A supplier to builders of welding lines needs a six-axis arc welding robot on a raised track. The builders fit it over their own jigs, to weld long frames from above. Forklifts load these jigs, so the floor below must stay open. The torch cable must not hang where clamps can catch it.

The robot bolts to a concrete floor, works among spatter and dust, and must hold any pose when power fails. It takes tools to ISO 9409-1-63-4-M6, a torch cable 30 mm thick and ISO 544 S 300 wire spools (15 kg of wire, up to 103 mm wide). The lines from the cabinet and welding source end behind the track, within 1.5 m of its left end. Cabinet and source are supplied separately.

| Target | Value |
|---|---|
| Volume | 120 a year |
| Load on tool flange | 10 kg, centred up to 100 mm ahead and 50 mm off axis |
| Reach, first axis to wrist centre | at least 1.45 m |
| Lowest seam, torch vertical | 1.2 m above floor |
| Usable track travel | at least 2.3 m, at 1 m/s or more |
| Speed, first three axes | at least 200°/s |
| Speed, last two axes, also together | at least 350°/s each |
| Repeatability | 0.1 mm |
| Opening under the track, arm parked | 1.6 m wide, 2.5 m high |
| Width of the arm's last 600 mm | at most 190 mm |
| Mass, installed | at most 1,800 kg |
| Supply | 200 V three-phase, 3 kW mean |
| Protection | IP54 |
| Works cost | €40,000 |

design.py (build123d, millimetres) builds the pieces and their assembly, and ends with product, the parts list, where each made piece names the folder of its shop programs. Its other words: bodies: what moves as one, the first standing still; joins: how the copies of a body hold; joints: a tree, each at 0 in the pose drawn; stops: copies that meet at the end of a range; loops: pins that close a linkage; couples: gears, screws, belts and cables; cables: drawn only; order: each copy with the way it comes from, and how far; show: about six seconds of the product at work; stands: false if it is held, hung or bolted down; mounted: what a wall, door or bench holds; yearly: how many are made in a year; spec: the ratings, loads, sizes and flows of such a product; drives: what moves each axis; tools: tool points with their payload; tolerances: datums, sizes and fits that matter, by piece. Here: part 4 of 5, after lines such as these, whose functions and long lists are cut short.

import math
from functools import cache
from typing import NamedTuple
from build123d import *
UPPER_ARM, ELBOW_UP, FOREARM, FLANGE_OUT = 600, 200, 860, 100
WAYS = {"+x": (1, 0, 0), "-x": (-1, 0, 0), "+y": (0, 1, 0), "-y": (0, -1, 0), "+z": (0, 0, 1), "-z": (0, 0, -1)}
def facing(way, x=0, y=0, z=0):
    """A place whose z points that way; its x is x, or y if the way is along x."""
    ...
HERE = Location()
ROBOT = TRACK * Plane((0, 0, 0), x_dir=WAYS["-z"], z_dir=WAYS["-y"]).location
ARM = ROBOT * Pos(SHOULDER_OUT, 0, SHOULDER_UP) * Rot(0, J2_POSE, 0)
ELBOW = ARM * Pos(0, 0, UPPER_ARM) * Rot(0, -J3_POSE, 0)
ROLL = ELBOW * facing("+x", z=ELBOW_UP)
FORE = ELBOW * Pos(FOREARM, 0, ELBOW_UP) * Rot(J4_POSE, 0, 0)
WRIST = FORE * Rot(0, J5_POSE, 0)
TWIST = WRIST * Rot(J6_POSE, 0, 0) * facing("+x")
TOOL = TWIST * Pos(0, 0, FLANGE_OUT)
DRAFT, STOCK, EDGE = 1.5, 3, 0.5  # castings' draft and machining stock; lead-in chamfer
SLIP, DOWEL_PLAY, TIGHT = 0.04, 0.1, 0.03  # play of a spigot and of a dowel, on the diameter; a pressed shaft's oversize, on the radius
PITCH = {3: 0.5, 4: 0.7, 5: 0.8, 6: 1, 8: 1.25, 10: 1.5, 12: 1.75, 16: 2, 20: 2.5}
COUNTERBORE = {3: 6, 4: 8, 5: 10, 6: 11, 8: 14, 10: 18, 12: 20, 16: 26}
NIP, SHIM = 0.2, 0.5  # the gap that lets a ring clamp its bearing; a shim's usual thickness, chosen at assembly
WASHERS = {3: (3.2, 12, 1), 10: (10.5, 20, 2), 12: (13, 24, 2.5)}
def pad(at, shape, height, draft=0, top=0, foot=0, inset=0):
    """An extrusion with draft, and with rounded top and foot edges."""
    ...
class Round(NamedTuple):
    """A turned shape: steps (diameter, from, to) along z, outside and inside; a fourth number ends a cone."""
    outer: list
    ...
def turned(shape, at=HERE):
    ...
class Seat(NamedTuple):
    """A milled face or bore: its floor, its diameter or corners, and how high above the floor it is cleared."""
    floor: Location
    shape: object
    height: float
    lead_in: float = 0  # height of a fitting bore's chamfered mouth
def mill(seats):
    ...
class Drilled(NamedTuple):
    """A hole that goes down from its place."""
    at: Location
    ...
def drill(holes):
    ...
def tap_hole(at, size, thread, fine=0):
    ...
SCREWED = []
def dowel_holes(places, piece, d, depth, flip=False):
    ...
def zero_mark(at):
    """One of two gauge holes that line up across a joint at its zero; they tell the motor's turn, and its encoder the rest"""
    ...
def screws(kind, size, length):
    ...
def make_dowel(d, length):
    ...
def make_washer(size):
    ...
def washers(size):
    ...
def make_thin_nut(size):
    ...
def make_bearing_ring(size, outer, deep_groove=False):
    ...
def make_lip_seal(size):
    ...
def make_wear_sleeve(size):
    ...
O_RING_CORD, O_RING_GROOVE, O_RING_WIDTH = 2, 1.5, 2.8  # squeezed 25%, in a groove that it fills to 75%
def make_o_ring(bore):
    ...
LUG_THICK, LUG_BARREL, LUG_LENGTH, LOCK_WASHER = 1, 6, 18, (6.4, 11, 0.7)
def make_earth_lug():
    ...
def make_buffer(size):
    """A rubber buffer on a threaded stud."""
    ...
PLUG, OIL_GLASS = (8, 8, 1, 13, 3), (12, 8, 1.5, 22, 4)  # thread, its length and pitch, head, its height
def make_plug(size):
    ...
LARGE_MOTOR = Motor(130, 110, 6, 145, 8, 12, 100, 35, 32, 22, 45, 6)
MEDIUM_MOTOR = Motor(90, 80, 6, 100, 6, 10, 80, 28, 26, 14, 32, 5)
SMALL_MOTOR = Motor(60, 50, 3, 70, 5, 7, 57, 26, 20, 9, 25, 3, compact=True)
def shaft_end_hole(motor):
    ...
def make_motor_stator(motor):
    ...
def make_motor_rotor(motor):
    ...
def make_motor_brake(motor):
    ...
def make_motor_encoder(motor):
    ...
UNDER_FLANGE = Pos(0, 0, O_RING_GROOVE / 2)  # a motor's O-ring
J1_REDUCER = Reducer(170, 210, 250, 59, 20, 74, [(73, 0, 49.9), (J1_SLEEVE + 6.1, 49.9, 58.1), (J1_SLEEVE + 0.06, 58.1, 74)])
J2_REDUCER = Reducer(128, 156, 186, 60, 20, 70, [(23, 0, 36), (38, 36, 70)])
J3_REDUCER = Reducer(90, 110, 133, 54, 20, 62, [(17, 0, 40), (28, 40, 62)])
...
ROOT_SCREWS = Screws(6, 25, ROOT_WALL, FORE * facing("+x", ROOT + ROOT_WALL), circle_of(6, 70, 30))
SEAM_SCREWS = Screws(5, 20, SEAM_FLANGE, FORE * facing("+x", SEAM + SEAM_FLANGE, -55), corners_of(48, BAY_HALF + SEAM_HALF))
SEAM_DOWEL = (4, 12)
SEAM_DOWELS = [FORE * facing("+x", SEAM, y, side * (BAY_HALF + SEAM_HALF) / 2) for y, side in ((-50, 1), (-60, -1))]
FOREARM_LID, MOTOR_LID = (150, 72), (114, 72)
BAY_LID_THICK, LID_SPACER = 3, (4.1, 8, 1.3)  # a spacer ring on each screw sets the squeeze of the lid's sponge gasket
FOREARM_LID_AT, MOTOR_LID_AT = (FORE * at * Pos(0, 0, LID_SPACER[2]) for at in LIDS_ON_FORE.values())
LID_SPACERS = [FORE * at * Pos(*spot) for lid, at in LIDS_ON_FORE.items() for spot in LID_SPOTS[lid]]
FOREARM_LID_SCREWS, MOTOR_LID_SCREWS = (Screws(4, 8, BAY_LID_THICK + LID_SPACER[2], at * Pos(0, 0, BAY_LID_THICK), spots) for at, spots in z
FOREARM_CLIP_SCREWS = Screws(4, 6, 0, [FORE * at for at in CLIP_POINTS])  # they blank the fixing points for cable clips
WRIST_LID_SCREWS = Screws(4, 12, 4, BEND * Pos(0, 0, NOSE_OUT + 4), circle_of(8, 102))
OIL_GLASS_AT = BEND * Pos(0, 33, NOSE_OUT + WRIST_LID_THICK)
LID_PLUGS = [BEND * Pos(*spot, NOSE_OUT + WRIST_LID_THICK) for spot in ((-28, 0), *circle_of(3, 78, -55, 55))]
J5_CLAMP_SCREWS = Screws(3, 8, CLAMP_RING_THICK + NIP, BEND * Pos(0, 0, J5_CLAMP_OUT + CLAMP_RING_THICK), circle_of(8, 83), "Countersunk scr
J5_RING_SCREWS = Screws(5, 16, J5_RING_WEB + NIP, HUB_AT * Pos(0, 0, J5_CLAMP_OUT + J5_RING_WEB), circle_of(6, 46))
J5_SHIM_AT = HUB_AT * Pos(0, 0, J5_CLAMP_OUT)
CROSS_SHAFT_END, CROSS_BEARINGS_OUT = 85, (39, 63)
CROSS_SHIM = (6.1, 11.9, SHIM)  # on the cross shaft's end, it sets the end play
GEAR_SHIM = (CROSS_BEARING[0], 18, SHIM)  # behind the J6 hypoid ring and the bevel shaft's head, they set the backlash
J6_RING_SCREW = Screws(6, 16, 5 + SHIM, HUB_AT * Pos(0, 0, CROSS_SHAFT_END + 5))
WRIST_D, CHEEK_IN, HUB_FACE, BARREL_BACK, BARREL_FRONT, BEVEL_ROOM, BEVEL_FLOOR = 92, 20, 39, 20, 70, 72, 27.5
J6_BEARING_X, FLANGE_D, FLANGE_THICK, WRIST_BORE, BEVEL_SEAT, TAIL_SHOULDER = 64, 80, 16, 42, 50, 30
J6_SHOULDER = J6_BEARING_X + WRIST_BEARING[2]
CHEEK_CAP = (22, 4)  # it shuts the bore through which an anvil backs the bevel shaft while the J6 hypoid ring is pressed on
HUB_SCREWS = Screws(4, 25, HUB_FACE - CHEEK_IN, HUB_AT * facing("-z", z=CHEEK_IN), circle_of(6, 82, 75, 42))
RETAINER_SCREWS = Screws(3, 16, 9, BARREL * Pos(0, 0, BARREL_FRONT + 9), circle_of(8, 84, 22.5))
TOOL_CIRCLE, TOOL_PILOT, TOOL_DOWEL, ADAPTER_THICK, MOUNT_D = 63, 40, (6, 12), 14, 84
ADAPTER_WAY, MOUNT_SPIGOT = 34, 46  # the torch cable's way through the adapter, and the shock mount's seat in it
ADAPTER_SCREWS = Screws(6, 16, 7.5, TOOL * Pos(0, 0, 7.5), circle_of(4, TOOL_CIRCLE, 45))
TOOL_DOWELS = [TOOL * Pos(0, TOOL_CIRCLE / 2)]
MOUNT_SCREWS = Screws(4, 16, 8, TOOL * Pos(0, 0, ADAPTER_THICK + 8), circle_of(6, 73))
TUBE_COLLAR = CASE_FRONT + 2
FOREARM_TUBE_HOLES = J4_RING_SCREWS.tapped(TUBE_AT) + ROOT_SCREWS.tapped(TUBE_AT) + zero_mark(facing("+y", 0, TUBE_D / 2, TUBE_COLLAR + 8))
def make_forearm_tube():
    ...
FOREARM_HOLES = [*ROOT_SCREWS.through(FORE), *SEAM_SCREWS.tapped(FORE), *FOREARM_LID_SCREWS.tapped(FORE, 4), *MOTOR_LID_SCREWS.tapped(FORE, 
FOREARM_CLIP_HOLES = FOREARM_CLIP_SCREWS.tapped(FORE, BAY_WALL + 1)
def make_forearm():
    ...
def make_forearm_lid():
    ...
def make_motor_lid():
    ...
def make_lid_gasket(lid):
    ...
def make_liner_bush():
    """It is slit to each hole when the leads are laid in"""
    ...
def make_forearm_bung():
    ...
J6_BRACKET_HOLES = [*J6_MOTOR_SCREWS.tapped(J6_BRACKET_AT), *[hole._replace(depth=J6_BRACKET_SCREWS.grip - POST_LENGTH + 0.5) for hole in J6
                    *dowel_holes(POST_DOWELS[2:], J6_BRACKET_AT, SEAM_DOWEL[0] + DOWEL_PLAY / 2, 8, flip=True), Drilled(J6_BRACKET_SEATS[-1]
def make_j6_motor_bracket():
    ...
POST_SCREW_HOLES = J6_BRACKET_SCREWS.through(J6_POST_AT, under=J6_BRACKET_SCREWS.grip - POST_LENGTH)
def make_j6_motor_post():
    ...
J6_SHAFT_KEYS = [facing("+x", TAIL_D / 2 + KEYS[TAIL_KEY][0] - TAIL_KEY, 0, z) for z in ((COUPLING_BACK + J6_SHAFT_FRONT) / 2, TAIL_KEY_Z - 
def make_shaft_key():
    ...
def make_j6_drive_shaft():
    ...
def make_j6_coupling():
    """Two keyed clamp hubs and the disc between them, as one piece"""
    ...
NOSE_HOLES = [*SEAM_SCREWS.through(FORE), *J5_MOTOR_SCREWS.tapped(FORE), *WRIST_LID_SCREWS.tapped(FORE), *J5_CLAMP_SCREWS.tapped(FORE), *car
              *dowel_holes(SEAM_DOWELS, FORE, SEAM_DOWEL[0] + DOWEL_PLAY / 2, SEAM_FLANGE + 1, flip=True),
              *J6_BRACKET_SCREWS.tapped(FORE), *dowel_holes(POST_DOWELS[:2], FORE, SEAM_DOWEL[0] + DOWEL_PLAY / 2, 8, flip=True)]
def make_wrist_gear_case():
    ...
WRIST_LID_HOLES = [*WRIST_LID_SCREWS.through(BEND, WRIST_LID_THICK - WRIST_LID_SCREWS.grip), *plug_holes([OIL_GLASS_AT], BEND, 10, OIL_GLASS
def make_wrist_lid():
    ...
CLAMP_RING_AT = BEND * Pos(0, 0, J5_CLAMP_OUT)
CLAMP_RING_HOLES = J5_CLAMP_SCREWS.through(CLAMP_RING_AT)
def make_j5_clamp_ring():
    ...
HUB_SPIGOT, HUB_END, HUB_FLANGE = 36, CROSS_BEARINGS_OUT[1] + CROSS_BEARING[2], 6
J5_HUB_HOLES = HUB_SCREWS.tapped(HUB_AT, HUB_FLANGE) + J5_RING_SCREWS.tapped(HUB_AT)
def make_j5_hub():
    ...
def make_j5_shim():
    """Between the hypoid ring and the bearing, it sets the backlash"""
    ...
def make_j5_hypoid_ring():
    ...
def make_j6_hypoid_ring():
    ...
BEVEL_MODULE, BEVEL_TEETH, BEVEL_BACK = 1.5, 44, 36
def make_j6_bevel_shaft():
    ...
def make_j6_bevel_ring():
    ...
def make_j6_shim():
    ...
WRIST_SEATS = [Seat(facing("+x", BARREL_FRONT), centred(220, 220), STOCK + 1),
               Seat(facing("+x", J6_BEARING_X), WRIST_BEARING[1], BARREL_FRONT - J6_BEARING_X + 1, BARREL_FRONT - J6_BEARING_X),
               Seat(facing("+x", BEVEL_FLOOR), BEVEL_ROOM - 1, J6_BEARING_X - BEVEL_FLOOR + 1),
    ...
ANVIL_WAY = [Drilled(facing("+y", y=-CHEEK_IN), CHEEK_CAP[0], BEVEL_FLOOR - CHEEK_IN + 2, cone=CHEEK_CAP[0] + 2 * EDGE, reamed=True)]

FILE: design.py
WRIST_HOLES = HUB_SCREWS.through(WRIST) + RETAINER_SCREWS.tapped(WRIST)
WRIST_MARKS = zero_mark(Pos(0, 8 - HUB_FACE, WRIST_D / 2 + 1)) + zero_mark(facing("+y", BARREL_FRONT - 8, WRIST_D / 2))


def wrist_housing_casting():
    with BuildPart() as wrist:
        add(pad(facing("-y", y=-CHEEK_IN), WRIST_D + 2, HUB_FACE + STOCK - CHEEK_IN, foot=2))
        add(pad(facing("+x", BARREL_BACK), WRIST_D, BARREL_FRONT + STOCK - BARREL_BACK, foot=6))
        add(turned(Round([(39, BARREL_BACK - 1, BEVEL_FLOOR + STOCK), (BEVEL_ROOM - 1 - 2 * STOCK, BEVEL_FLOOR + STOCK, BARREL_FRONT + STOCK)], edge=0), facing("+x")), mode=Mode.SUBTRACT)
    return wrist.part


def make_wrist_housing():
    with BuildPart() as wrist:
        add(wrist_housing_casting())
        mill(WRIST_SEATS)
        drill(WRIST_HOLES + ANVIL_WAY + WRIST_MARKS)
    return wrist.part


def make_cheek_cap():
    """A rubber-coated steel cup, flush with the wrist's cheek."""
    d, width = CHEEK_CAP
    with BuildPart() as cap:
        add(turned(Round([(d, 0, width)], edge=0.3)))
        add(pad(Pos(0, 0, 1.5), d - 3, width), mode=Mode.SUBTRACT)
    return cap.part


RETAINER_FRONT = FLANGE_OUT - FLANGE_THICK - 1
J6_RETAINER = Round([(WRIST_D + 1, BARREL_FRONT + NIP, RETAINER_FRONT)],
                    [(WRIST_BEARING[1], BARREL_FRONT + NIP, J6_SHOULDER), (WRIST_SEAL[1], J6_SHOULDER, RETAINER_FRONT - 2), (WRIST_SEAL[0] + 2, RETAINER_FRONT - 2, RETAINER_FRONT)])
J6_RETAINER_HOLES = RETAINER_SCREWS.through(BARREL, RETAINER_FRONT - BARREL_FRONT - RETAINER_SCREWS.grip)


def make_j6_retainer():
    with BuildPart() as ring:
        add(turned(J6_RETAINER))
        drill(J6_RETAINER_HOLES)
    return ring.part


TOOL_FLANGE = Round([(TAIL_SLEEVE[0], BARREL_BACK + 1, TAIL_SHOULDER), (BEVEL_SEAT + 2 * TIGHT, TAIL_SHOULDER, J6_BEARING_X), (WRIST_BEARING[0], J6_BEARING_X, J6_SHOULDER),
                     (WRIST_SLEEVE[0], J6_SHOULDER, FLANGE_OUT - FLANGE_THICK), (FLANGE_D, FLANGE_OUT - FLANGE_THICK, FLANGE_OUT)],
                    [(WRIST_BORE, BARREL_BACK + 1, FLANGE_OUT - 6), (TOOL_PILOT, FLANGE_OUT - 6, FLANGE_OUT)], 0.4)
TOOL_FLANGE_HOLES = ADAPTER_SCREWS.tapped(TWIST) + dowel_holes(TOOL_DOWELS, TWIST, TOOL_DOWEL[0], 8)
FLANGE_MARK = zero_mark(facing("+x", FLANGE_D / 2, 0, FLANGE_OUT - FLANGE_THICK / 2))
# Notches in the rim let the retainer's screws in, with J6 as it is posed here
FLANGE_NOTCHES = [Seat(at * Pos(0, 0, RETAINER_FRONT - BARREL_FRONT - RETAINER_SCREWS.grip), COUNTERBORE[RETAINER_SCREWS.size] + 2, FLANGE_THICK + 2) for at in RETAINER_SCREWS.within(TWIST, None)]


def make_tool_flange():
    with BuildPart() as flange:
        add(turned(TOOL_FLANGE))
        mill(FLANGE_NOTCHES)
        drill(TOOL_FLANGE_HOLES + FLANGE_MARK)
    return flange.part


# ================================================================ TORCH
MOUNT_END, MOUNT_SOCKET, NECK_D, NECK_BEND_Z, NECK_ANGLE, NECK_RADIUS, NECK_TAIL = 104, 40, 21, 202, 22, 80, 54
NECK_THREAD, NOZZLE_THREAD, NOZZLE_LENGTH, TIP_HOLDER, TIP_SEAT, WIRE_WAY = (24, 16), (18, 12), 78, 11, 46, 3
NOZZLE_ON_TOOL = Pos(0, 0, NECK_BEND_Z) * Rot(NECK_ANGLE, 0, 0) * Pos(0, 0, NECK_TAIL)
NOZZLE_AT = TOOL * NOZZLE_ON_TOOL
TORCH_ADAPTER = Round([(TOOL_PILOT - SLIP, -4, 0), (MOUNT_D + 2, 0, ADAPTER_THICK)], [(ADAPTER_WAY, -4, ADAPTER_THICK - 3), (MOUNT_SPIGOT, ADAPTER_THICK - 3, ADAPTER_THICK)])
TORCH_ADAPTER_HOLES = [*ADAPTER_SCREWS.through(TOOL, ADAPTER_THICK - ADAPTER_SCREWS.grip), *MOUNT_SCREWS.tapped(TOOL), *dowel_holes(TOOL_DOWELS, TOOL, TOOL_DOWEL[0] + DOWEL_PLAY / 2, 8, flip=True)]
TIP_HOLE = [tap_hole(NOZZLE_ON_TOOL * Pos(0, 0, TIP_SEAT), 6, 10)]
GAS_PORT = Drilled(facing("+x", NOZZLE_THREAD[0] / 2, 0, NOZZLE_THREAD[1] + 4), 2, NOZZLE_THREAD[0])


def make_torch_adapter():
    with BuildPart() as adapter:
        add(turned(TORCH_ADAPTER))
        drill(TORCH_ADAPTER_HOLES)
    return adapter.part


def make_shock_mount():
    bellows = [step for z in (62, 74) for step in ((54, z, z + 4), (63, z + 4, z + 12))]
    with BuildPart() as mount:
        add(turned(Round([(MOUNT_SPIGOT - SLIP, ADAPTER_THICK - 2.5, ADAPTER_THICK), (MOUNT_D, ADAPTER_THICK, 32), (MOUNT_D - 6, 32, 62, MOUNT_D - 10), *bellows, (60, 86, MOUNT_END, 52)],
                         [(WRIST_BORE - 2, ADAPTER_THICK - 2.5, MOUNT_SOCKET), (WIRE_WAY, MOUNT_SOCKET, MOUNT_END - NECK_THREAD[1] - 2), (NECK_THREAD[0], MOUNT_END - NECK_THREAD[1] - 2, MOUNT_END)], 1)))
        drill(MOUNT_SCREWS.through(TOOL, 100))
    return mount.part


def make_torch_neck():
    """The swan neck with its union nut and tip holder."""
    nut_end = MOUNT_END + 42
    with BuildPart() as neck:
        add(turned(Round([(NECK_THREAD[0], MOUNT_END - NECK_THREAD[1], MOUNT_END), (48, MOUNT_END, MOUNT_END + 14), (46, MOUNT_END + 14, nut_end - 10, 30), (30, nut_end - 10, nut_end)], [(WIRE_WAY, MOUNT_END - NECK_THREAD[1], nut_end)], 0)))
        add(pad(facing("+y", 0, 20, MOUNT_END + 7), 9, 9, top=1))  # the nut's locking screw
        with BuildLine() as path:
            FilletPolyline((0, 0, nut_end), (0, 0, NECK_BEND_Z), NOZZLE_ON_TOOL.position, radius=NECK_RADIUS)
        with BuildSketch(Plane.XY.offset(nut_end)):
            Circle(NECK_D / 2)
            Circle(WIRE_WAY / 2, mode=Mode.SUBTRACT)
        sweep(path=path.line)
        add(turned(Round([(25, -8, 0), (NOZZLE_THREAD[0], 0, NOZZLE_THREAD[1]), (TIP_HOLDER, NOZZLE_THREAD[1], TIP_SEAT)], [(WIRE_WAY, -8, TIP_SEAT)], 0), NOZZLE_ON_TOOL))
        drill([*TIP_HOLE, GAS_PORT._replace(at=NOZZLE_ON_TOOL * GAS_PORT.at)])
    return neck.part


def make_gas_diffuser():
    with BuildPart() as diffuser:
        with BuildSketch(Plane.XY.offset(NOZZLE_THREAD[1])):
            Circle(NOZZLE_THREAD[0] / 2 - 0.1)
            Circle(TIP_HOLDER / 2, mode=Mode.SUBTRACT)
            with PolarLocations(7, 6):
                Circle(0.8, mode=Mode.SUBTRACT)
        extrude(amount=20)
        drill([GAS_PORT])
    return diffuser.part


def make_contact_tip():
    with BuildPart() as tip:
        add(turned(Round([(6, TIP_SEAT - 8, TIP_SEAT), (8, TIP_SEAT, NOZZLE_LENGTH - 8), (8, NOZZLE_LENGTH - 8, NOZZLE_LENGTH, 5)], [(1.3, TIP_SEAT - 8, NOZZLE_LENGTH)], 0)))
    return tip.part


INSULATOR_D, INSULATOR_FLANGE, INSULATOR_LENGTH = 22, 3, NOZZLE_THREAD[1] + 10


def make_nozzle_insulator():
    """Pressed into the nozzle, it keeps that from the live neck."""
    with BuildPart() as bush:
        add(turned(Round([(26, 0, INSULATOR_FLANGE), (INSULATOR_D, INSULATOR_FLANGE, INSULATOR_LENGTH)], [(NOZZLE_THREAD[0], 0, INSULATOR_LENGTH)], 0.3)))
    return bush.part

def make_gas_nozzle():
    shoulder = NOZZLE_THREAD[1] + 20
    with BuildPart() as nozzle:
        add(turned(Round([(27, INSULATOR_FLANGE, 56), (27, 56, NOZZLE_LENGTH, 22)],
                         [(INSULATOR_D, INSULATOR_FLANGE, INSULATOR_LENGTH + 0.5), (NOZZLE_THREAD[0], INSULATOR_LENGTH + 0.5, shoulder), (16, shoulder, NOZZLE_LENGTH)])))
    return nozzle.part


# ================================================================ ASSEMBLY
LARGE_MOTORS = [TRACK_MOTOR_AT, J1_MOTOR_AT, J2_MOTOR_AT]
SMALL_MOTORS = [J4_MOTOR_AT, J5_MOTOR_AT, J6_MOTOR_AT]
SMALL_STATORS = [J4_STATOR_AT, *SMALL_MOTORS[1:]]
CARTRIDGES = [J4_CARTRIDGE, J5_CARTRIDGE, J6_CARTRIDGE]
PINION_BEARINGS = [at * Pos(0, 0, z) for at in CARTRIDGES for z in (SLEEVE_FRONT, NUTS_Z)]
J4_BEARINGS = [ROLL * Pos(0, 0, x) for x in J4_BEARINGS_X]
WRIST_BEARINGS = [BEND * Pos(0, 0, J5_BEARING_OUT), BARREL * Pos(0, 0, J6_BEARING_X)]
CROSS_BEARINGS = [HUB_AT * Pos(0, 0, out) for out in CROSS_BEARINGS_OUT]
J1_CARRIER_HOLES = J1_CARRIER_SCREWS.tapped(J1_REDUCER_AT)
J2_CARRIER_HOLES, J3_CARRIER_HOLES = (joint.tapped(at) + dowel_holes([dowel], at, CARRIER_DOWEL[0], CARRIER_DOWEL[1] / 2 + 1, flip=True)
                                      for joint, at, dowel in zip((J2_CARRIER_SCREWS, J3_CARRIER_SCREWS), (J2_REDUCER_AT, J3_REDUCER_AT), CARRIER_DOWELS))


def each(places, piece, shift=HERE):
    return [place * shift * piece for place in places]


if __name__ == "__main__":
    assembly = Compound(children=[
        *each(COLUMNS, make_column(), Pos(0, 0, CAP_THICK)),  # Column
        *each([column * Pos(0, 0, z) for column in COLUMNS for z in (0, CAP_UNDERSIDE)], make_column_plate()),  # Column plate
        *each(GUSSETS, make_gusset()),  # Gusset
        *each(SEAT_PLATES, make_seat_plate()),  # Seat plate
        BEAM_AT * make_beam(),  # Beam-1
        *each(END_PLATES, make_end_plate()),  # End plate
        *each(RAIL_PADS, make_rail_pad()),  # Rail pad
        *each(RACK_PADS, make_rack_pad()),  # Rack pad
        *each(RAILS, make_guide_rail()),  # Guide rail
        *each(BLOCKS, make_guide_block()),  # Guide block
        RACK_AT * make_rack(),  # Rack-1
        *each(BUFFERS, make_stop_block()),  # Stop block
        *each(BUFFERS, make_buffer(TRACK_BUFFER)),  # Track buffer
        *each(CAMS, make_switch_cam()),  # Switch flag
        *each(TRAY_ARMS, make_tray_arm()),  # Tray arm
        TRAY_AT * make_chain_tray(),  # Chain tray-1
        TERMINAL_BOX_AT * make_terminal_box(),  # Terminal box-1
        LINKS[0] * make_chain_link(-1, CHAIN_FIXED_SCREWS.through(LINKS[0])),  # Chain fixed end-1
        *each(LINKS[1:-1], make_chain_link()),  # Chain link
        LINKS[-1] * make_chain_link(1, CHAIN_MOVING_SCREWS.through(LINKS[-1])),  # Chain moving end-1
        CHAIN_BRACKET_AT * make_chain_bracket(),  # Chain bracket-1
        TOW_AT * make_tow_arm(),  # Tow arm-1
        *each(RELIEFS, make_strain_relief_clamp()),  # Strain relief clamp
        CARRIAGE_AT * make_carriage_plate(),  # Carriage plate-1
        SWITCH_AT * make_overtravel_switch(),  # Overtravel switch-1
        GEARBOX_AT * make_gearbox_case(),  # Track gearbox case-1
        GEARBOX_AT * make_gearbox_output(),  # Track gearbox output-1
        TRACK_MOTOR_AT * make_gearbox_input(),  # Track gearbox input-1
        GEARBOX_AT * make_track_pinion(),  # Track pinion-1
        JACK_AT * make_jack_block(),  # Jack block-1
        JACK_AT * JACK_NUT_ON_BLOCK * make_thin_nut(JACK_SCREW.size),  # Jack nut-1
        FELT_AT * make_felt_axle(),  # Oiler axle-1
        FELT_AT * make_felt_pinion(),  # Oiler pinion-1

        *each(LARGE_MOTORS, make_motor_stator(LARGE_MOTOR)),  # Large motor stator
        *each([TRACK_MOTOR_AT, J1_ROTOR_AT, J2_MOTOR_AT], make_motor_rotor(LARGE_MOTOR)),  # Large motor rotor
        *each(LARGE_MOTORS, make_motor_brake(LARGE_MOTOR)),  # Large motor brake
        *each(LARGE_MOTORS, make_motor_encoder(LARGE_MOTOR)),  # Large motor encoder
        J3_MOTOR_AT * make_motor_stator(MEDIUM_MOTOR),  # Medium motor stator-1
        J3_MOTOR_AT * make_motor_rotor(MEDIUM_MOTOR),  # Medium motor rotor-1
        J3_MOTOR_AT * make_motor_brake(MEDIUM_MOTOR),  # Medium motor brake-1
        J3_MOTOR_AT * make_motor_encoder(MEDIUM_MOTOR),  # Medium motor encoder-1
        *each(SMALL_STATORS, make_motor_stator(SMALL_MOTOR)),  # Small motor stator
        *each(SMALL_MOTORS, make_motor_rotor(SMALL_MOTOR)),  # Small motor rotor
        *each(SMALL_STATORS, make_motor_brake(SMALL_MOTOR)),  # Small motor brake
        *each(SMALL_STATORS, make_motor_encoder(SMALL_MOTOR)),  # Small motor encoder
        *each([J1_MOTOR_AT, J2_MOTOR_AT], make_o_ring(LARGE_MOTOR.pilot), UNDER_FLANGE),  # Large pilot O-ring
        J3_MOTOR_AT * UNDER_FLANGE * make_o_ring(MEDIUM_MOTOR.pilot),  # Medium pilot O-ring-1
        *each(SMALL_MOTORS, make_spur_lid()),  # Spur lid

        ROBOT * make_base(),  # Base-1
        PANEL_AT * make_connector_plate(),  # Connector plate-1
        PANEL_AT * Pos(0, 0, -GASKET_FITTED) * make_connector_gasket(),  # Connector gasket-1
        POWER_SOCKET_AT * make_power_socket(),  # Power socket-1
        ENCODER_SOCKET.at * make_socket(ENCODER_SOCKET),  # Encoder socket-1
        CONTROL_SOCKET.at * make_socket(CONTROL_SOCKET),  # Control socket-1
        WELDING_SOCKET.at * make_socket(WELDING_SOCKET),  # Welding socket-1
        GAS_FITTING_AT * make_bulkhead_fitting(),  # Gas fitting-1
        *each([BEAM_EARTH_AT, BASE_EARTH_AT], make_earth_lug()),  # Earth lug
        *each([BEAM_EARTH_AT, BASE_EARTH_AT], make_washer(LOCK_WASHER), Pos(0, 0, LUG_THICK)),  # Toothed washer
        BATTERY_AT * make_battery_box(),  # Battery box-1
        *each(STANDOFFS, make_standoff()),  # Standoff
        BOARD_AT * make_battery_board(),  # Battery board-1
        CABLE_TUBE_AT * make_cable_tube(),  # Cable tube-1
        ROBOT * Pos(0, 0, BUNG_UP) * make_base_bung(),  # Base bung-1
        *each([CABLE_TUBE_AT * Pos(0, 0, CABLE_TUBE_NECK), TUBE_AT * Pos(0, 0, TUBE_BACK)], make_wear_sleeve(TUBE_SLEEVE)),  # Tube wear sleeve
        J1_BUFFER_AT * make_buffer(J1_BUFFER),  # J1 stop pin-1
        J1_REDUCER_AT * make_reducer_case(J1_REDUCER, J1_CASE_SCREWS.through(J1_REDUCER_AT)),  # J1 reducer case-1
        J1_REDUCER_AT * make_reducer_carrier(J1_REDUCER, J1_CARRIER_HOLES),  # J1 reducer carrier-1
        J1_REDUCER_AT * make_j1_input_sleeve(),  # J1 reducer input-1
        J1_REDUCER_AT * Pos(0, 0, J1_REDUCER.groove) * make_o_ring(J1_REDUCER.o_ring),  # J1 O-ring-1
        CENTRE_GEAR_AT * make_j1_centre_gear(),  # J1 centre gear-1
        J1_ROTOR_AT * make_j1_pinion(),  # J1 pinion-1
        *each([ROBOT * Pos(0, 0, J1_ROOM_TOP + 1), ROLL * Pos(0, 0, CASE_BACK - 2)], make_lip_seal(TUBE_SEAL)),  # Tube seal

        ROBOT * make_turret(),  # Turret-1
        ROBOT * make_j1_motor_cover(),  # J1 motor cover-1
        ROBOT * make_j2_motor_cover(),  # J2 motor cover-1
        COVER_PLUG_AT * make_plug(PLUG),  # Cover plug-1
        J2_REDUCER_AT * make_reducer_case(J2_REDUCER, J2_CASE_SCREWS.through(J2_REDUCER_AT)),  # J2 reducer case-1
        J2_REDUCER_AT * make_reducer_carrier(J2_REDUCER, J2_CARRIER_HOLES),  # J2 reducer carrier-1
        J2_MOTOR_AT * make_input_gear(J2_REDUCER, LARGE_MOTOR, J2_MOTOR_FACE - J2_FACE),  # J2 reducer input-1
        J2_REDUCER_AT * Pos(0, 0, J2_REDUCER.groove) * make_o_ring(J2_REDUCER.o_ring),  # J2 O-ring-1
        *each(J2_BUFFERS, make_buffer(ARM_BUFFER)),  # J2 buffer
        DRUM_BRACKET_AT * make_drum_bracket(),  # Drum bracket-1
        DRUM_AT * make_drum_back(),  # Drum back-1
        DRUM_AT * make_drum_lid(),  # Drum lid-1
        FITTING_AT * make_bulkhead_fitting(),  # Conduit fitting-1
        *each([DRUM_AT * DRUM_OUTLET, PANEL_FRONT * Pos(*GAS_SPOT)], make_washer(FITTING_SEAL)),  # Fitting seal
        FITTING_WASHER_AT * make_washer(FITTING_WASHER),  # Fitting washer-1
        *each([FITTING_WASHER_AT * Pos(0, 0, FITTING_WASHER[2]), PANEL_AT * facing("-z", *GAS_SPOT)], make_thin_nut(FITTING_THREAD[0])),  # Fitting nut
        *each(DRUM_BACK_SCREWS.places, make_drum_bush()),  # Drum bush
        DRUM_AT * Pos(0, 0, DRUM_HALF) * make_washer(DRUM_WASHER),  # Drum washer-1
        DRUM_AT * make_spool_axle(),  # Spool axle-1
        DRUM_AT * make_spool_hub(),  # Spool hub-1
        DRUM_AT * Pos(0, 0, SPOOL_WIDTH / 2) * make_spool_nut(),  # Spool nut-1
        DRUM_AT * make_wire_spool(),  # Wire spool-1

        ARM * make_upper_arm(),  # Upper arm-1
        ARM_LID_AT * make_upper_arm_lid(),  # Upper arm lid-1
        *each(CLAMPS, make_cable_clamp()),  # Cable clamp

        ELBOW * make_elbow_housing(),  # Elbow housing-1
        ELBOW * make_elbow_cover(),  # Elbow cover-1
        ELBOW * Pos(0, 0, ELBOW_DECK - DECK_GASKET) * make_deck_gasket(),  # Deck gasket-1
        ELBOW * facing("-y", y=ELBOW_COVER_RIM + WEB_THICK) * make_web_seal(),  # Web seal-1
        GLAND_AT * make_harness_gland(),  # Harness gland-1
        HARNESS_CLAMP_AT * make_harness_clamp(),  # Harness clamp-1
        ELBOW * GROMMET_ON_ELBOW * make_grommet(),  # Grommet-1
        J3_REDUCER_AT * make_reducer_case(J3_REDUCER, J3_CASE_SCREWS.through(J3_REDUCER_AT)),  # J3 reducer case-1
        J3_REDUCER_AT * make_reducer_carrier(J3_REDUCER, J3_CARRIER_HOLES),  # J3 reducer carrier-1
        J3_MOTOR_AT * make_input_gear(J3_REDUCER, MEDIUM_MOTOR, J3_MOTOR_FACE - J3_FACE),  # J3 reducer input-1
        J3_REDUCER_AT * Pos(0, 0, J3_REDUCER.groove) * make_o_ring(J3_REDUCER.o_ring),  # J3 O-ring-1
        FEEDER_BRACKET_AT * make_feeder_bracket(),  # Feeder bracket-1
        ELBOW * make_wire_feeder(),  # Wire feeder-1
        ROLL * make_j4_cap(),  # J4 cap-1
        ROLL * Pos(0, 0, CASE_BACK + CAP_SPIGOT / 2) * make_o_ring(J4_CAP.grooves[0][0]),  # J4 O-ring-1
        J4_SHIM_AT * make_j4_shim(),  # J4 shim-1
        J4_SHIM_AT * make_j4_ring_shim(),  # J4 ring shim-1
        *each(J4_BEARINGS, make_bearing_ring(J4_BEARING, True)),  # J4 bearing outer ring
        *each(J4_BEARINGS, make_bearing_ring(J4_BEARING, False)),  # J4 bearing inner ring
        ROLL * Pos(0, 0, CASE_FRONT - J4_SEAL[2] - 1) * make_lip_seal(J4_SEAL),  # J4 seal-1
        TUBE_AT * make_j4_hypoid_ring(),  # J4 hypoid ring-1

        *each(CARTRIDGES, make_washer(PINION_SHIM), Pos(0, 0, COLLAR_Z)),  # Pinion shim
        *each(CARTRIDGES, make_pinion_sleeve()),  # Pinion sleeve
        *each(CARTRIDGES, make_ring_nut()),  # Ring nut
        *each(CARTRIDGES, make_lock_nut(), Pos(0, 0, NUTS_Z - LOCK_NUT[2])),  # Lock nut
        *each(CARTRIDGES, make_o_ring(SLEEVE.grooves[0][0]), Pos(0, 0, SLEEVE_RING_Z)),  # Sleeve O-ring
        *each(CARTRIDGES, make_lip_seal(PINION_SEAL), Pos(0, 0, PINION_SEAL_Z)),  # Pinion seal
        *each(PINION_BEARINGS, make_bearing_ring(PINION_BEARING, True)),  # Pinion bearing outer ring
        *each(PINION_BEARINGS, make_bearing_ring(PINION_BEARING, False)),  # Pinion bearing inner ring
        J4_CARTRIDGE * WHEEL_PHASE * make_hypoid_pinion(),  # J4 hypoid pinion-1
        J5_CARTRIDGE * WHEEL_PHASE * make_hypoid_pinion(),  # J5 hypoid pinion-1
        J6_CARTRIDGE * WHEEL_PHASE * make_hypoid_pinion(),  # J6 hypoid pinion-1
        *each([J4_CARTRIDGE, J5_CARTRIDGE, J6_BRACKET_AT], make_spur_wheel(), WHEEL_PHASE),  # Spur wheel
        *each(SMALL_MOTORS, make_motor_pinion()),  # Motor pinion

        TUBE_AT * make_forearm_tube(),  # Forearm tube-1
        TUBE_AT * Pos(0, 0, TUBE_COLLAR - J4_SLEEVE[2]) * make_wear_sleeve(J4_SLEEVE),  # J4 wear sleeve-1
        ROLL * Pos(0, 0, LINER_BACK) * make_washer(LINER),  # Cable liner-1
        *each(LINER_BUSHES, make_liner_bush()),  # Liner bush
        FORE * facing("+x", BUNG_X) * make_forearm_bung(),  # Forearm bung-1
        FORE * make_forearm(),  # Forearm-1
        MOTOR_LID_AT * make_motor_lid(),  # Motor lid-1
        FOREARM_LID_AT * make_forearm_lid(),  # Forearm lid-1
        MOTOR_LID_AT * Pos(0, 0, -LID_SPACER[2]) * make_lid_gasket(MOTOR_LID),  # Motor lid gasket-1
        FOREARM_LID_AT * Pos(0, 0, -LID_SPACER[2]) * make_lid_gasket(FOREARM_LID),  # Forearm lid gasket-1
        *each(LID_SPACERS, make_washer(LID_SPACER)),  # Lid spacer
        J6_BRACKET_AT * make_j6_motor_bracket(),  # J6 motor bracket-1
        J6_POST_AT * make_j6_motor_post(),  # J6 motor post-1
        J6_BRACKET_AT * Pos(0, 0, TAIL_Z) * make_bearing_ring(SHAFT_BEARING, True, deep_groove=True),  # Shaft bearing outer ring-1
        J6_BRACKET_AT * Pos(0, 0, TAIL_Z) * make_bearing_ring(SHAFT_BEARING, False, deep_groove=True),  # Shaft bearing inner ring-1
        J6_CARTRIDGE * WHEEL_PHASE * make_j6_drive_shaft(),  # J6 drive shaft-1
        *each([J6_CARTRIDGE * WHEEL_PHASE * at for at in J6_SHAFT_KEYS], make_shaft_key()),  # Shaft key
        J6_CARTRIDGE * WHEEL_PHASE * make_j6_coupling(),  # J6 coupling-1
        FORE * make_wrist_gear_case(),  # Wrist gear case-1
        BEND * make_wrist_lid(),  # Wrist lid-1
        *each([OIL_GLASS_AT, J4_GLASS_AT], make_plug(OIL_GLASS)),  # Oil glass
        *each([J1_INLET_AT, J1_OUTLET_AT, J2_INLET_AT, J2_OUTLET_AT, *J3_PLUGS, J4_PLUG_AT, J4_DRAIN_AT, *LID_PLUGS], make_plug(PLUG)),  # Oil plug
        *each(WRIST_BEARINGS, make_bearing_ring(WRIST_BEARING, True)),  # Wrist bearing outer ring
        *each(WRIST_BEARINGS, make_bearing_ring(WRIST_BEARING, False)),  # Wrist bearing inner ring

        *each([BEND * Pos(0, 0, NOSE_IN + 0.5), BARREL * Pos(0, 0, RETAINER_FRONT - 2 - WRIST_SEAL[2])], make_lip_seal(WRIST_SEAL)),  # Wrist seal
        *each([HUB_AT * Pos(0, 0, HUB_FACE + HUB_FLANGE), TOOL * facing("-z", z=-FLANGE_THICK)], make_wear_sleeve(WRIST_SLEEVE)),  # Wrist wear sleeve
        TWIST * facing("-z", z=TAIL_SHOULDER) * make_wear_sleeve(TAIL_SLEEVE),  # Tail wear sleeve-1
        CLAMP_RING_AT * make_j5_clamp_ring(),  # J5 clamp ring-1
        HUB_AT * make_j5_hub(),  # J5 hub-1
        J5_SHIM_AT * make_j5_shim(),  # J5 shim-1
        *each([HUB_AT * Pos(0, 0, z) for z in (CROSS_BEARINGS_OUT[0] - SHIM, HUB_END)], make_washer(GEAR_SHIM)),  # Gear shim
        HUB_AT * make_j5_hypoid_ring(),  # J5 hypoid ring-1
        HUB_AT * make_j6_hypoid_ring(),  # J6 hypoid ring-1
        HUB_AT * make_j6_bevel_shaft(),  # J6 bevel shaft-1
        HUB_AT * Pos(0, 0, CROSS_SHAFT_END - SHIM) * make_washer(CROSS_SHIM),  # Cross shim-1
        *each(CROSS_BEARINGS, make_bearing_ring(CROSS_BEARING, True, deep_groove=True)),  # Cross bearing outer ring
        *each(CROSS_BEARINGS, make_bearing_ring(CROSS_BEARING, False, deep_groove=True)),  # Cross bearing inner ring
        WRIST * make_wrist_housing(),  # Wrist housing-1
        HUB_AT * Pos(0, 0, CHEEK_IN) * make_cheek_cap(),  # Cheek cap-1
        BARREL * Pos(0, 0, BARREL_BACK + 3) * make_lip_seal(TAIL_SEAL),  # Tail seal-1
        BARREL * make_j6_retainer(),  # J6 retainer-1
        TWIST * make_j6_bevel_ring(),  # J6 bevel ring-1
        TWIST * Pos(0, 0, J6_BEARING_X - SHIM) * make_j6_shim(),  # J6 shim-1
        TWIST * make_tool_flange(),  # Tool flange-1

        TOOL * make_torch_adapter(),  # Torch adapter-1
        TOOL * make_shock_mount(),  # Shock mount-1
        TOOL * make_torch_neck(),  # Torch neck-1
        NOZZLE_AT * make_gas_diffuser(),  # Gas diffuser-1
        NOZZLE_AT * make_contact_tip(),  # Contact tip-1
        NOZZLE_AT * make_nozzle_insulator(),  # Nozzle insulator-1
        NOZZLE_AT * make_gas_nozzle(),  # Gas nozzle-1

        *each(BASE_DOWELS, make_dowel(*BASE_DOWEL), Pos(0, 0, -BASE_DOWEL[1] / 2)),  # Base dowel
        *each(CARRIER_DOWELS, make_dowel(*CARRIER_DOWEL), Pos(0, 0, -CARRIER_DOWEL[1] / 2)),  # Carrier dowel
        *each(SEAM_DOWELS + POST_DOWELS, make_dowel(*SEAM_DOWEL), Pos(0, 0, -SEAM_DOWEL[1] / 2)),  # Seam dowel
        *each(TOOL_DOWELS, make_dowel(*TOOL_DOWEL), Pos(0, 0, -TOOL_DOWEL[1] / 2)),  # Tool dowel
        *washers(3),  # Washer M3
        *washers(10),  # Washer M10
        *washers(12),  # Washer M12
        *screws("Anchor bolt", 20, 20),  # Anchor bolt M20x20
        *screws("Cap screw", 3, 6),  # Cap screw M3x6
        *screws("Cap screw", 3, 8),  # Cap screw M3x8
        *screws("Cap screw", 3, 10),  # Cap screw M3x10
        *screws("Cap screw", 3, 16),  # Cap screw M3x16
        *screws("Cap screw", 4, 6),  # Cap screw M4x6
        *screws("Cap screw", 4, 8),  # Cap screw M4x8
        *screws("Cap screw", 4, 12),  # Cap screw M4x12
        *screws("Cap screw", 4, 16),  # Cap screw M4x16
        *screws("Cap screw", 4, 25),  # Cap screw M4x25
        *screws("Cap screw", 5, 10),  # Cap screw M5x10
        *screws("Cap screw", 5, 16),  # Cap screw M5x16
        *screws("Cap screw", 5, 20),  # Cap screw M5x20
        *screws("Cap screw", 5, 30),  # Cap screw M5x30
        *screws("Cap screw", 6, 10),  # Cap screw M6x10
        *screws("Cap screw", 6, 16),  # Cap screw M6x16
        *screws("Cap screw", 6, 20),  # Cap screw M6x20
        *screws("Cap screw", 6, 25),  # Cap screw M6x25
        *screws("Cap screw", 6, 35),  # Cap screw M6x35
        *screws("Cap screw", 6, 150),  # Cap screw M6x150
        *screws("Cap screw", 8, 20),  # Cap screw M8x20
        *screws("Cap screw", 8, 25),  # Cap screw M8x25
        *screws("Cap screw", 8, 35),  # Cap screw M8x35
        *screws("Cap screw", 10, 25),  # Cap screw M10x25
        *screws("Cap screw", 10, 40),  # Cap screw M10x40
        *screws("Cap screw", 10, 45),  # Cap screw M10x45
        *screws("Cap screw", 12, 30),  # Cap screw M12x30
        *screws("Cap screw", 12, 35),  # Cap screw M12x35
        *screws("Cap screw", 12, 40),  # Cap screw M12x40
        *screws("Cap screw", 16, 45),  # Cap screw M16x45
        *screws("Countersunk screw", 3, 8),  # Countersunk screw M3x8
        *screws("Hex bolt", 20, 40),  # Hex bolt M20x40
        *screws("Set screw", 4, 4),  # Set screw M4x4
        *screws("Set screw", 6, 8),  # Set screw M6x8
        *screws("Set screw", 6, 10),  # Set screw M6x10
        *screws("Set screw", 6, 30),  # Set screw M6x30
    ])


# ================================================================ PRODUCT
YELLOW, GREY, DARK = "#e6cf28 paint", "#d5d8d0 paint", "#2e3032 paint"
S235, A356, BAR_ALUMINIUM, SHEET_ALUMINIUM, GEAR_STEEL = "mild steel S235", "aluminium A356", "aluminium 6061-T6", "aluminium 5052-H32", "alloy steel 42CrMo4"


def spot(at, *point):
    return [round(v, 4) for v in (at * Pos(*point or (0, 0, 0))).position]


def way(at, name="+z"):
    return [round(v, 6) for v in (at * Pos(*WAYS[name])).position - at.position]


def copies(piece, *numbers):
    return [f"{piece}-{k}" for k in numbers]


def made(material, finish, *names):
    return {name: {"folder": name.lower().replace(" ", "_"), "material": material, "finish": finish} for name in names}


def bought(name, grams, finish="steel", material="steel", holes=(), stud=None, **words):
    threads = [{"male": False, "d": h.tap, "pitch": PITCH[h.tap], "from": spot(h.at), "to": spot(h.at, 0, 0, -h.thread)} for h in holes if h.tap]
    if stud:
        d, length, *fine = stud
        threads.append(thread(True, d, fine[0] if fine else PITCH[d], 0, -length))
    return {"bought": name, "grams": grams, "finish": finish, "material": material, "threads": threads + words.pop("threads", []), **words}


def thread(male, d, pitch, z0, z1, at=HERE):
    return {"male": male, "d": d, "pitch": pitch, "from": spot(at, 0, 0, z0), "to": spot(at, 0, 0, z1)}


def motor_pieces(size, motor, name, grams):
    looks = {"stator": "black paint", "rotor": "steel", "brake": "black paint", "encoder": "#c0281e plastic"}
    return {f"{size} motor {part}": bought(name, g, finish, holes=shaft_end_hole(motor) if part == "rotor" and not motor.compact else ()) for (part, finish), g in zip(looks.items(), grams)}


def reducer_pieces(joint, name, grams, carrier_holes, input_holes=()):
    return {f"{joint} reducer {part}": bought(name, g, "blackened steel", holes=holes) for part, g, holes in zip(("case", "carrier", "input"), grams, ((), carrier_holes, input_holes))}


def bearing_pieces(piece, name, grams=0):
    return {f"{piece} bearing {ring} ring": bought(name, grams / 2) if grams else {"bought": name} for ring in ("inner", "outer")}


STANDARDS = {"Cap screw": "ISO4762", "Hex bolt": "ISO4017", "Set screw": "ISO4026", "Countersunk screw": "ISO10642"}
GUIDE = "profile rail linear guide size 30 with flanged blocks"
GEARBOX = "right-angle planetary gearbox size 120, 10:1, 160 N m"
OILER, SPOOL_HOLDER = "felt oiling pinion module 2 with axle", "spool holder with friction brake"
J4_SET, J5_SET = (f"{joint} hypoid reducer set 40:1, 2 and 80 teeth, ring {ring}, offset {offset}, lapped" for joint, ring, offset in (("J4", J4_RING, J4_OFFSET), ("J5", WRIST_RING, HYPOID_OFFSET)))
J6_SET = f"J6 hypoid reducer set 27:1, 3 and 81 teeth, ring {WRIST_RING}, offset {HYPOID_OFFSET}, lapped, splined hub"
MITRE_SET = f"mitre gear pair module {BEVEL_MODULE}, {BEVEL_TEETH} teeth, hardened and lapped, splined shaft"
O_RINGS = {"J1": J1_REDUCER.o_ring, "J2": J2_REDUCER.o_ring, "J3": J3_REDUCER.o_ring, "J4": J4_CAP.grooves[0][0], "Sleeve": SLEEVE.grooves[0][0],
           "Large pilot": LARGE_MOTOR.pilot, "Medium pilot": MEDIUM_MOTOR.pilot}
LIP_SEALS = {"Tube": TUBE_SEAL, "J4": J4_SEAL, "Wrist": WRIST_SEAL, "Tail": TAIL_SEAL, "Pinion": PINION_SEAL}
PIECES = {
    **made(S235, GREY, "Column", "Column plate", "Gusset", "Seat plate", "Beam", "End plate", "Rail pad", "Rack pad"),
    **made(S235, GREY, "Stop block", "Switch flag", "Tray arm", "Chain tray", "Chain bracket", "Tow arm", "Carriage plate"),
    **made(S235, DARK, "Connector plate", "Drum bracket"), **made(S235, "blackened steel", "J5 clamp ring", "Cable tube", "Jack block"),
    **made("steel DC01", "steel", "Spur lid", "J4 shim", "J4 ring shim", "J5 shim", "J6 shim"), **made("cast iron", DARK, "Base"),
    **made("rubber NBR", "black rubber", "Connector gasket", "Liner bush"),
    **made("foam", "black foam", "Base bung", "Forearm bung", "Deck gasket", "Web seal", "Forearm lid gasket", "Motor lid gasket"),
    **made(GEAR_STEEL, "steel", "Track pinion", "J1 centre gear", "J1 pinion", "Spur wheel", "Motor pinion", "Pinion sleeve", "Ring nut", "J6 drive shaft"),
    **made(GEAR_STEEL, "blackened steel", "J5 hub", "J6 retainer", "Tool flange"),
    # The links' castings come from the foundry in the T6 temper
    **made(A356, YELLOW, "Turret", "J1 motor cover", "J2 motor cover", "Upper arm", "Elbow housing", "Elbow cover", "Forearm", "Wrist gear case", "Wrist housing"),
    **made(BAR_ALUMINIUM, YELLOW, "Forearm tube", "J4 cap", "Wrist lid"), **made(BAR_ALUMINIUM, "aluminium", "J6 motor bracket", "J6 motor post"), **made(BAR_ALUMINIUM, "black anodised aluminium", "Torch adapter"),
    **made(SHEET_ALUMINIUM, YELLOW, "Upper arm lid", "Forearm lid", "Motor lid", "Feeder bracket"),
    **made("ABS", "black plastic", "Drum back", "Drum lid"), **made("FR4", "green plastic", "Battery board"),

    "Guide rail": bought(GUIDE, 15600), "Guide block": bought(GUIDE, 1100, holes=BLOCK_SCREWS.tapped(BLOCKS[0], only=0)),
    "Rack": bought(f"gear rack module 2, 24 x 24, hardened and ground, set of 3 x {RACK_LENGTH / 3:.1f}", 12300),
    "J1 stop pin": bought("steel stop pin M16 with polyurethane sleeve 26 x 25", 110, "black rubber", stud=J1_BUFFER[2:]),
    "Track buffer": bought("rubber buffer 40 x 30 with M8 stud", 70, "black rubber", "rubber NR", stud=TRACK_BUFFER[2:]),
    "J2 buffer": bought("rubber buffer 25 x 22 with M8 stud", 25, "black rubber", "rubber NR", stud=ARM_BUFFER[2:]),
    "Terminal box": bought("terminal box with supply sockets for servo, encoder, welding and gas lines, 230 V", 1500, GREY),
    **{f"Chain {part}": bought("cable chain 64 x 120, pitch 70, R145, with end links", 135, "black plastic", "PA6-GF30") for part in ("fixed end", "link", "moving end")},
    "Strain relief clamp": bought("two-part cable strain relief clamp 112 wide, with rubber-lined jaws", 110, "black plastic", "PA6-GF30"),
    "Overtravel switch": bought("inductive limit switch M12 x 1, 24 V", 40, "chrome", "brass", stud=(SWITCH_THREAD, BEAM_FACE - CAM_THICK - 2, SWITCH_PITCH)),
    "Track gearbox case": bought(GEARBOX, 8000, DARK, holes=GEARBOX_HOLES), "Track gearbox output": bought(GEARBOX, 3000), "Track gearbox input": bought(GEARBOX, 700),
    "Oiler axle": bought(OILER, 60, stud=FELT_STUD), "Oiler pinion": bought(OILER, 10, "grey felt", "felt"),
    **motor_pieces("Large", LARGE_MOTOR, "AC servomotor 130 frame, 200 V 1.8 kW, 8 N m, 4000 rpm, with 24 V brake 12 N m and absolute encoder, IP65 with its plugs", (5200, 2200, 1600, 400)),
    **motor_pieces("Medium", MEDIUM_MOTOR, "AC servomotor 90 frame, 200 V 750 W, 2.4 N m, 5000 rpm, with 24 V brake 3.2 N m and absolute encoder", (2200, 800, 750, 250)),
    **motor_pieces("Small", SMALL_MOTOR, "AC servomotor 60 frame, 200 V 350 W, 1 N m, 5000 rpm, with 24 V brake 1.3 N m and absolute encoder", (800, 250, 330, 120)),
    **reducer_pieces("J1", "hollow cycloidal reducer RV-100C, 36.75:1, 980 N m, with main bearings", (8300, 10200, 1000), J1_CARRIER_HOLES, CENTRE_GEAR_SCREWS.tapped(J1_REDUCER_AT)),
    **reducer_pieces("J2", "cycloidal reducer RV-60N, 102.17:1, 600 N m, with main bearings", (3400, 5200, 300), J2_CARRIER_HOLES),
    **reducer_pieces("J3", "cycloidal reducer RV-25N, 126:1, 245 N m, with main bearings", (1450, 2200, 150), J3_CARRIER_HOLES),
    **{f"{name} O-ring": {"bought": f"ORING {bore:g}x{O_RING_CORD}"} for name, bore in O_RINGS.items()},
    **{f"{name} seal": bought("lip seal NBR {} x {} x {}".format(*size), 10, "black rubber", "rubber NBR") for name, size in LIP_SEALS.items()},
    "Cheek cap": bought("sealing end cap NBR {} x {}".format(*CHEEK_CAP), 3, "black rubber", "rubber NBR"),
    **bearing_pieces("J4", "angular contact ball bearing 71816, 80 x 100 x 10", 150), **bearing_pieces("Wrist", "crossed roller bearing RA6008, 60 x 76 x 8", 90),
    **bearing_pieces("Pinion", "angular contact ball bearing 7200 B, 10 x 30 x 9", 30), **bearing_pieces("Shaft", "BEARING 608"), **bearing_pieces("Cross", "BEARING 6902"),
    **{f"{joint} hypoid pinion": bought(name, 70, holes=tail_hole(), threads=[thread(True, PINION_SHAFT, LOCK_NUT_PITCH, NUTS_Z + 1.5, TAIL_Z)])
       for joint, name in (("J4", J4_SET), ("J5", J5_SET), ("J6", J6_SET))},
    "J4 hypoid ring": bought(J4_SET, 700), "J5 hypoid ring": bought(J5_SET, 270), "J6 hypoid ring": bought(J6_SET, 380),
    "J6 bevel shaft": bought(MITRE_SET, 260, holes=J6_RING_SCREW.tapped(HUB_AT)), "J6 bevel ring": bought(MITRE_SET, 230),
    "Lock nut": bought("self-locking bearing nut M10 x 0.75", 6, threads=[thread(False, PINION_SHAFT, LOCK_NUT_PITCH, 0, LOCK_NUT[2])]),
    "J6 coupling": bought("single disc coupling 19 with keyed clamp hubs, bores 8, 2 N m", 25, "aluminium", "aluminium"),
    "Shaft key": bought("parallel key DIN 6885 A 2 x 2 x 8", 0.25),
    **{f"{name} wear sleeve": bought("hardened and ground wear sleeve {} x {} x {}".format(*size), grams)
       for name, size, grams in (("Tube", TUBE_SLEEVE, 10), ("J4", J4_SLEEVE, 10), ("Wrist", WRIST_SLEEVE, 6), ("Tail", TAIL_SLEEVE, 4))},
    "Cable liner": bought("polyamide tube {} x {} x {}".format(*LINER), 89, "black plastic", "PA6"),
    "Grommet": bought("split sealing grommet 20 for four cables, 2 x 6.5 and 2 x 5", 6, "black rubber", "rubber NBR"),
    "Harness gland": bought("split 90 degree flange cable gland for 22 mm, with flat seal, IP65", 45, "black plastic", "PA6-GF30"),
    "Harness clamp": bought("two-part block clamp 22", 30, "black plastic", "PA6-GF30"),
    "Power socket": bought("modular rectangular socket with plug, size 16 B, IP65, 6 contacts 40 A, 32 contacts 10 A and earth, 250 V", 620, "grey paint", "aluminium"),
    "Encoder socket": bought("keyed round flange socket with plug, shell 22, 55 signal contacts, 5 A", 130, "black paint", "aluminium"),
    "Control socket": bought("keyed round flange socket with plug, shell 14, 19 contacts, 5 A", 60, "black paint", "aluminium"),
    "Welding socket": bought("insulated single-pole flange socket with plug, for 400 A welding current", 260, "black plastic", "brass"),
    "Gas fitting": bought("gas hose bulkhead fitting 8, M12 x 1.5", 45, "brass", "brass", stud=FITTING_THREAD),
    "Earth lug": bought("earth ring terminal M6, 6 mm2", 3, "zinc steel", "copper"),
    "Toothed washer": bought("toothed lock washer DIN 6798 A 6.4", 0.4, "zinc steel"),  # drawn pressed flat
    "Conduit fitting": bought("wire conduit bulkhead fitting 10, M12 x 1.5", 45, "brass", "brass", stud=FITTING_THREAD),
    "Fitting seal": bought("flat sealing washer for M12, 18 x 1", 1, "black rubber", "rubber NBR"),
    "Fitting nut": {"bought": "ISO4035 M12x1.5"}, "Jack nut": {"bought": "ISO4035 M6"},
    "Battery box": bought("battery box with four C cells, 6 V", 330, "black plastic", "ABS"),
    "Standoff": bought("hexagon spacer M3 x 10, male and female", 2, "brass", "brass", BOARD_SCREWS.tapped(STANDOFFS[0])[:1], (3, PANEL_THICK)),
    "Oil plug": bought("sealing plug M8 x 1", 5, "blackened steel", stud=PLUG[:3]), "Oil glass": bought("oil sight glass M12 x 1.5", 12, "chrome", stud=OIL_GLASS[:3]),
    "Cover plug": bought("vent plug M8 x 1", 5, "zinc steel", stud=PLUG[:3]),
    "Cross shim": bought("shim ring DIN 988 6 x 12 x 0.5", 0.3), "Pinion shim": bought("shim ring DIN 988 22 x 30 x 0.5", 1.3), "Gear shim": bought("shim ring 15 x 18 x 0.5", 0.3),
    "Washer M3": bought("shaft end washer {} x {} x {}".format(*WASHERS[3]), 0.8), "Washer M10": {"bought": "ISO7089 M10"}, "Washer M12": {"bought": "ISO7089 M12"},
    "Drum washer": bought("fender washer {} x {} x {}".format(*DRUM_WASHER), 19, "blackened steel"),
    "Fitting washer": bought("fender washer {} x {} x {}".format(*FITTING_WASHER), 7, "zinc steel"), "Lid spacer": bought("shim ring DIN 988 4 x 8 x 1.3", 0.4),
    "Drum bush": bought("flanged compression limiter for M5, 8 x 2.5, flange 15", 2, "zinc steel"),
    "Spool axle": bought(SPOOL_HOLDER, 500, "aluminium", "aluminium", SPOOL_AXLE_HOLES),
    **{f"Spool {part}": bought(name, grams, "black plastic", "PA6-GF30", threads=[thread(part == "hub", SPOOL_HUB, 2, *ends)])
       for part, name, grams, ends in (("hub", SPOOL_HOLDER, 250, SPOOL_THREAD), ("nut", "spool nut M50 x 2", 45, (0, SPOOL_NUT)))},
    "Wire spool": bought("spool S 300 with 15 kg of 1.2 mm welding wire", 15800, "copper"),
    "Cable clamp": bought("triple hose clamp 16, 8 and 6", 30, "black plastic", "PA6-GF30"),
    "Wire feeder": bought("four-roll robot wire feeder 42 V 100 W with straightener and gas valve", 6000, "black paint", "aluminium", FEEDER_SCREWS.tapped(ELBOW)),
    "Shock mount": bought("insulating torch mount with collision switch", 700, "black paint", "aluminium", threads=[thread(False, NECK_THREAD[0], 1.5, MOUNT_END, MOUNT_END - NECK_THREAD[1] - 2)]),
    "Torch neck": bought("MIG swan neck 22 degrees, 350 A", 550, "chrome", "brass", TIP_HOLE,
                         threads=[thread(True, NECK_THREAD[0], 1.5, MOUNT_END, MOUNT_END - NECK_THREAD[1]), thread(True, NOZZLE_THREAD[0], 1.5, 0, NOZZLE_THREAD[1], NOZZLE_ON_TOOL),
                                  thread(True, TIP_HOLDER, 1, NOZZLE_THREAD[1], TIP_SEAT, NOZZLE_ON_TOOL)]),
    "Gas diffuser": bought("screw-on gas diffuser", 8, "white plastic", "ceramic", threads=[thread(False, TIP_HOLDER, 1, NOZZLE_THREAD[1], NOZZLE_THREAD[1] + 20)]),
    "Contact tip": bought("contact tip M6 for 1.2 mm wire", 12, "copper", "copper", threads=[thread(True, 6, PITCH[6], TIP_SEAT, TIP_SEAT - 8)]),
    "Nozzle insulator": bought("nozzle insulating bush M18 x 1.5", 6, "black plastic", "phenolic laminate", threads=[thread(False, NOZZLE_THREAD[0], 1.5, 0, NOZZLE_THREAD[1] + 3)]),
    "Gas nozzle": bought("gas nozzle 16", 150, "chrome", "copper"),
    **{f"{name} dowel": {"bought": "ISO2338 {}x{}".format(*size)} for name, size in (("Base", BASE_DOWEL), ("Carrier", CARRIER_DOWEL), ("Seam", SEAM_DOWEL), ("Tool", TOOL_DOWEL))},

    **{j.piece: {"bought": f"{STANDARDS[j.kind]} M{j.size}x{j.length}", "finish": "blackened steel"} for j in SCREWED if j is not ANCHORS},
    ANCHORS.piece: bought("concrete anchor bolt M20", 130, "zinc steel", hosted=True),
}
for piece, places in (("Ring nut", [HERE]), ("Elbow housing", [J4_ON_ELBOW]), ("Wrist gear case", [J5_ON_FORE, J6_ON_FORE])):
    PIECES[piece]["threads"] = [thread(piece == "Ring nut", RING_THREAD, RING_PITCH, *RING_THREAD_Z, at) for at in places]


def ones(*pieces):
    return [f"{piece}-1" for piece in pieces]


def fasteners(*joints):
    return [name for joint in joints for name in joint.copies + joint.washers]


def motor_case(size, k):
    return [f"{size} motor {part}-{k}" for part in ("stator", "brake", "encoder")]


def rings(piece, k):
    return [f"{piece} bearing {ring} ring-{k}" for ring in ("outer", "inner")]


def cartridge_case(k):
    """What stands still of a wrist drive."""
    return [*[f"{piece}-{k}" for piece in ("Pinion shim", "Pinion sleeve", "Sleeve O-ring", "Pinion seal", "Ring nut", "Spur lid")],
            *copies("Pinion bearing outer ring", 2 * k - 1, 2 * k), *motor_case("Small", k)]


def cartridge_shaft(k):
    return [f"J{k + 3} hypoid pinion-1", f"Lock nut-{k}", f"Spur wheel-{k}", *copies("Pinion bearing inner ring", 2 * k - 1, 2 * k)]


CHAIN = ["Chain fixed end-1", *copies("Chain link", *range(1, len(LINKS) - 1)), "Chain moving end-1"]
ROLLING = range(2, len(LINKS) - 1)
CHAIN_BODIES = [f"chain {k}" if k in ROLLING else "frame" if k < ROLLING.start else "carriage" for k in range(len(LINKS))]
SOCKETS = ones("Power socket", "Encoder socket", "Welding socket", "Control socket")
SPACERS, DRUM_BUSHES = copies("Lid spacer", *range(1, len(LID_SPACERS) + 1)), copies("Drum bush", 1, 2, 3, 4)
BODIES = {
    "frame": ones("Beam"),
    "carriage": [*ones("Carriage plate", "Chain bracket", "Tow arm", "Overtravel switch", "Track gearbox case", "Oiler axle", "Base", "Connector plate", "Battery box", "Battery board", "Cable tube", "J1 reducer carrier"),
                 *CHAIN[ROLLING.stop:], *copies("Strain relief clamp", 1, 2), *copies("Guide block", 1, 2, 3, 4), *motor_case("Large", 1), *SOCKETS, "Gas fitting-1", "Fitting seal-2", "Fitting nut-2", "Oil plug-2", "Earth lug-2", "Toothed washer-2",
                 *copies("Standoff", 1, 2, 3, 4), *copies("Base dowel", 1, 2), *ones("Jack block", "Jack nut", "Connector gasket", "Tube wear sleeve", "J1 stop pin"),
                 *fasteners(BLOCK_SCREWS, CHAIN_MOVING_SCREWS, CHAIN_BRACKET_SCREWS, RELIEF_SCREWS, GEARBOX_SCREWS, TRACK_MOTOR_SCREWS, BASE_BOLTS, J1_CARRIER_SCREWS, CABLE_TUBE_SCREWS,
                            PANEL_SCREWS, *ON_PANEL_SCREWS, BOARD_SCREWS, BASE_EARTH_SCREW, JACK_BLOCK_SCREWS, JACK_SCREW)],
    "track pinion": ones("Track gearbox output", "Track pinion") + TRACK_PINION_LOCK.copies,
    "track rotor": ones("Large motor rotor", "Track gearbox input"),
    "oiler": ones("Oiler pinion"),
    "turret": [*ones("Turret", "J1 motor cover", "J2 motor cover", "Cover plug", "J1 reducer case", "J1 O-ring", "Tube seal", "J2 reducer case", "J2 O-ring", "Drum bracket", "Drum back", "Drum lid", "Drum washer", "Spool axle"),
               *motor_case("Large", 2), *motor_case("Large", 3), *copies("Large pilot O-ring", 1, 2), *copies("Oil plug", 1, 3), *copies("J2 buffer", 1, 2), *DRUM_BUSHES,
               *ones("Base bung", "Conduit fitting", "Fitting seal", "Fitting washer", "Fitting nut"),
               *fasteners(J1_CASE_SCREWS, J1_MOTOR_SCREWS, J2_CASE_SCREWS, J2_MOTOR_SCREWS, J1_COVER_SCREWS, J2_COVER_SCREWS, J2_COVER_FRONT_SCREW,
                          DRUM_BRACKET_SCREWS, SPOOL_AXLE_SCREW, SPOOL_FLANGE_SCREWS, DRUM_BACK_SCREWS, DRUM_LID_SCREW, J1_HOOD_SCREW, J2_HOOD_SCREW)],
    "J1 gear": ones("J1 reducer input", "J1 centre gear") + CENTRE_GEAR_SCREWS.copies,
    "J1 rotor": ["Large motor rotor-2", "J1 pinion-1", *J1_PINION_LOCK.copies],
    "J2 rotor": ["Large motor rotor-3", "J2 reducer input-1", *J2_GEAR_SCREW.copies],
    "spool": ones("Spool hub", "Wire spool", "Spool nut"),
    "upper arm": [*ones("Upper arm", "Upper arm lid", "J2 reducer carrier", "J3 reducer carrier"), *copies("Cable clamp", 1, 2), *copies("Carrier dowel", 1, 2), *copies("Oil plug", 4, 6),
                  *fasteners(ARM_LID_SCREWS, J2_CARRIER_SCREWS, J3_CARRIER_SCREWS)],
    "elbow": [*ones("Elbow housing", "Elbow cover", "Grommet", "J3 reducer case", "J3 O-ring", "Feeder bracket", "Wire feeder", "J4 cap", "J4 seal"),
              *ones("Harness gland", "Harness clamp", "Deck gasket", "Web seal", "Medium pilot O-ring", "J4 O-ring"), "Tube seal-2", "Oil glass-2", *copies("Oil plug", 5, 7, 8),
              *motor_case("Medium", 1), *copies("J4 bearing outer ring", 1, 2), *cartridge_case(1),
              *fasteners(J3_CASE_SCREWS, J3_MOTOR_SCREWS, J4_MOTOR_SCREWS, J4_CAP_SCREWS, ELBOW_COVER_SCREWS, GLAND_SCREWS, HARNESS_CLAMP_SCREWS, DECK_CLIP_SCREW, FEEDER_BRACKET_SCREWS, FEEDER_SCREWS)],
    "J3 rotor": ones("Medium motor rotor", "J3 reducer input") + J3_GEAR_SCREW.copies,
    "J4 pinion": cartridge_shaft(1) + fasteners(J4_WHEEL_SCREW),
    "J4 rotor": ones("Small motor rotor", "Motor pinion") + J4_PINION_LOCK.copies,
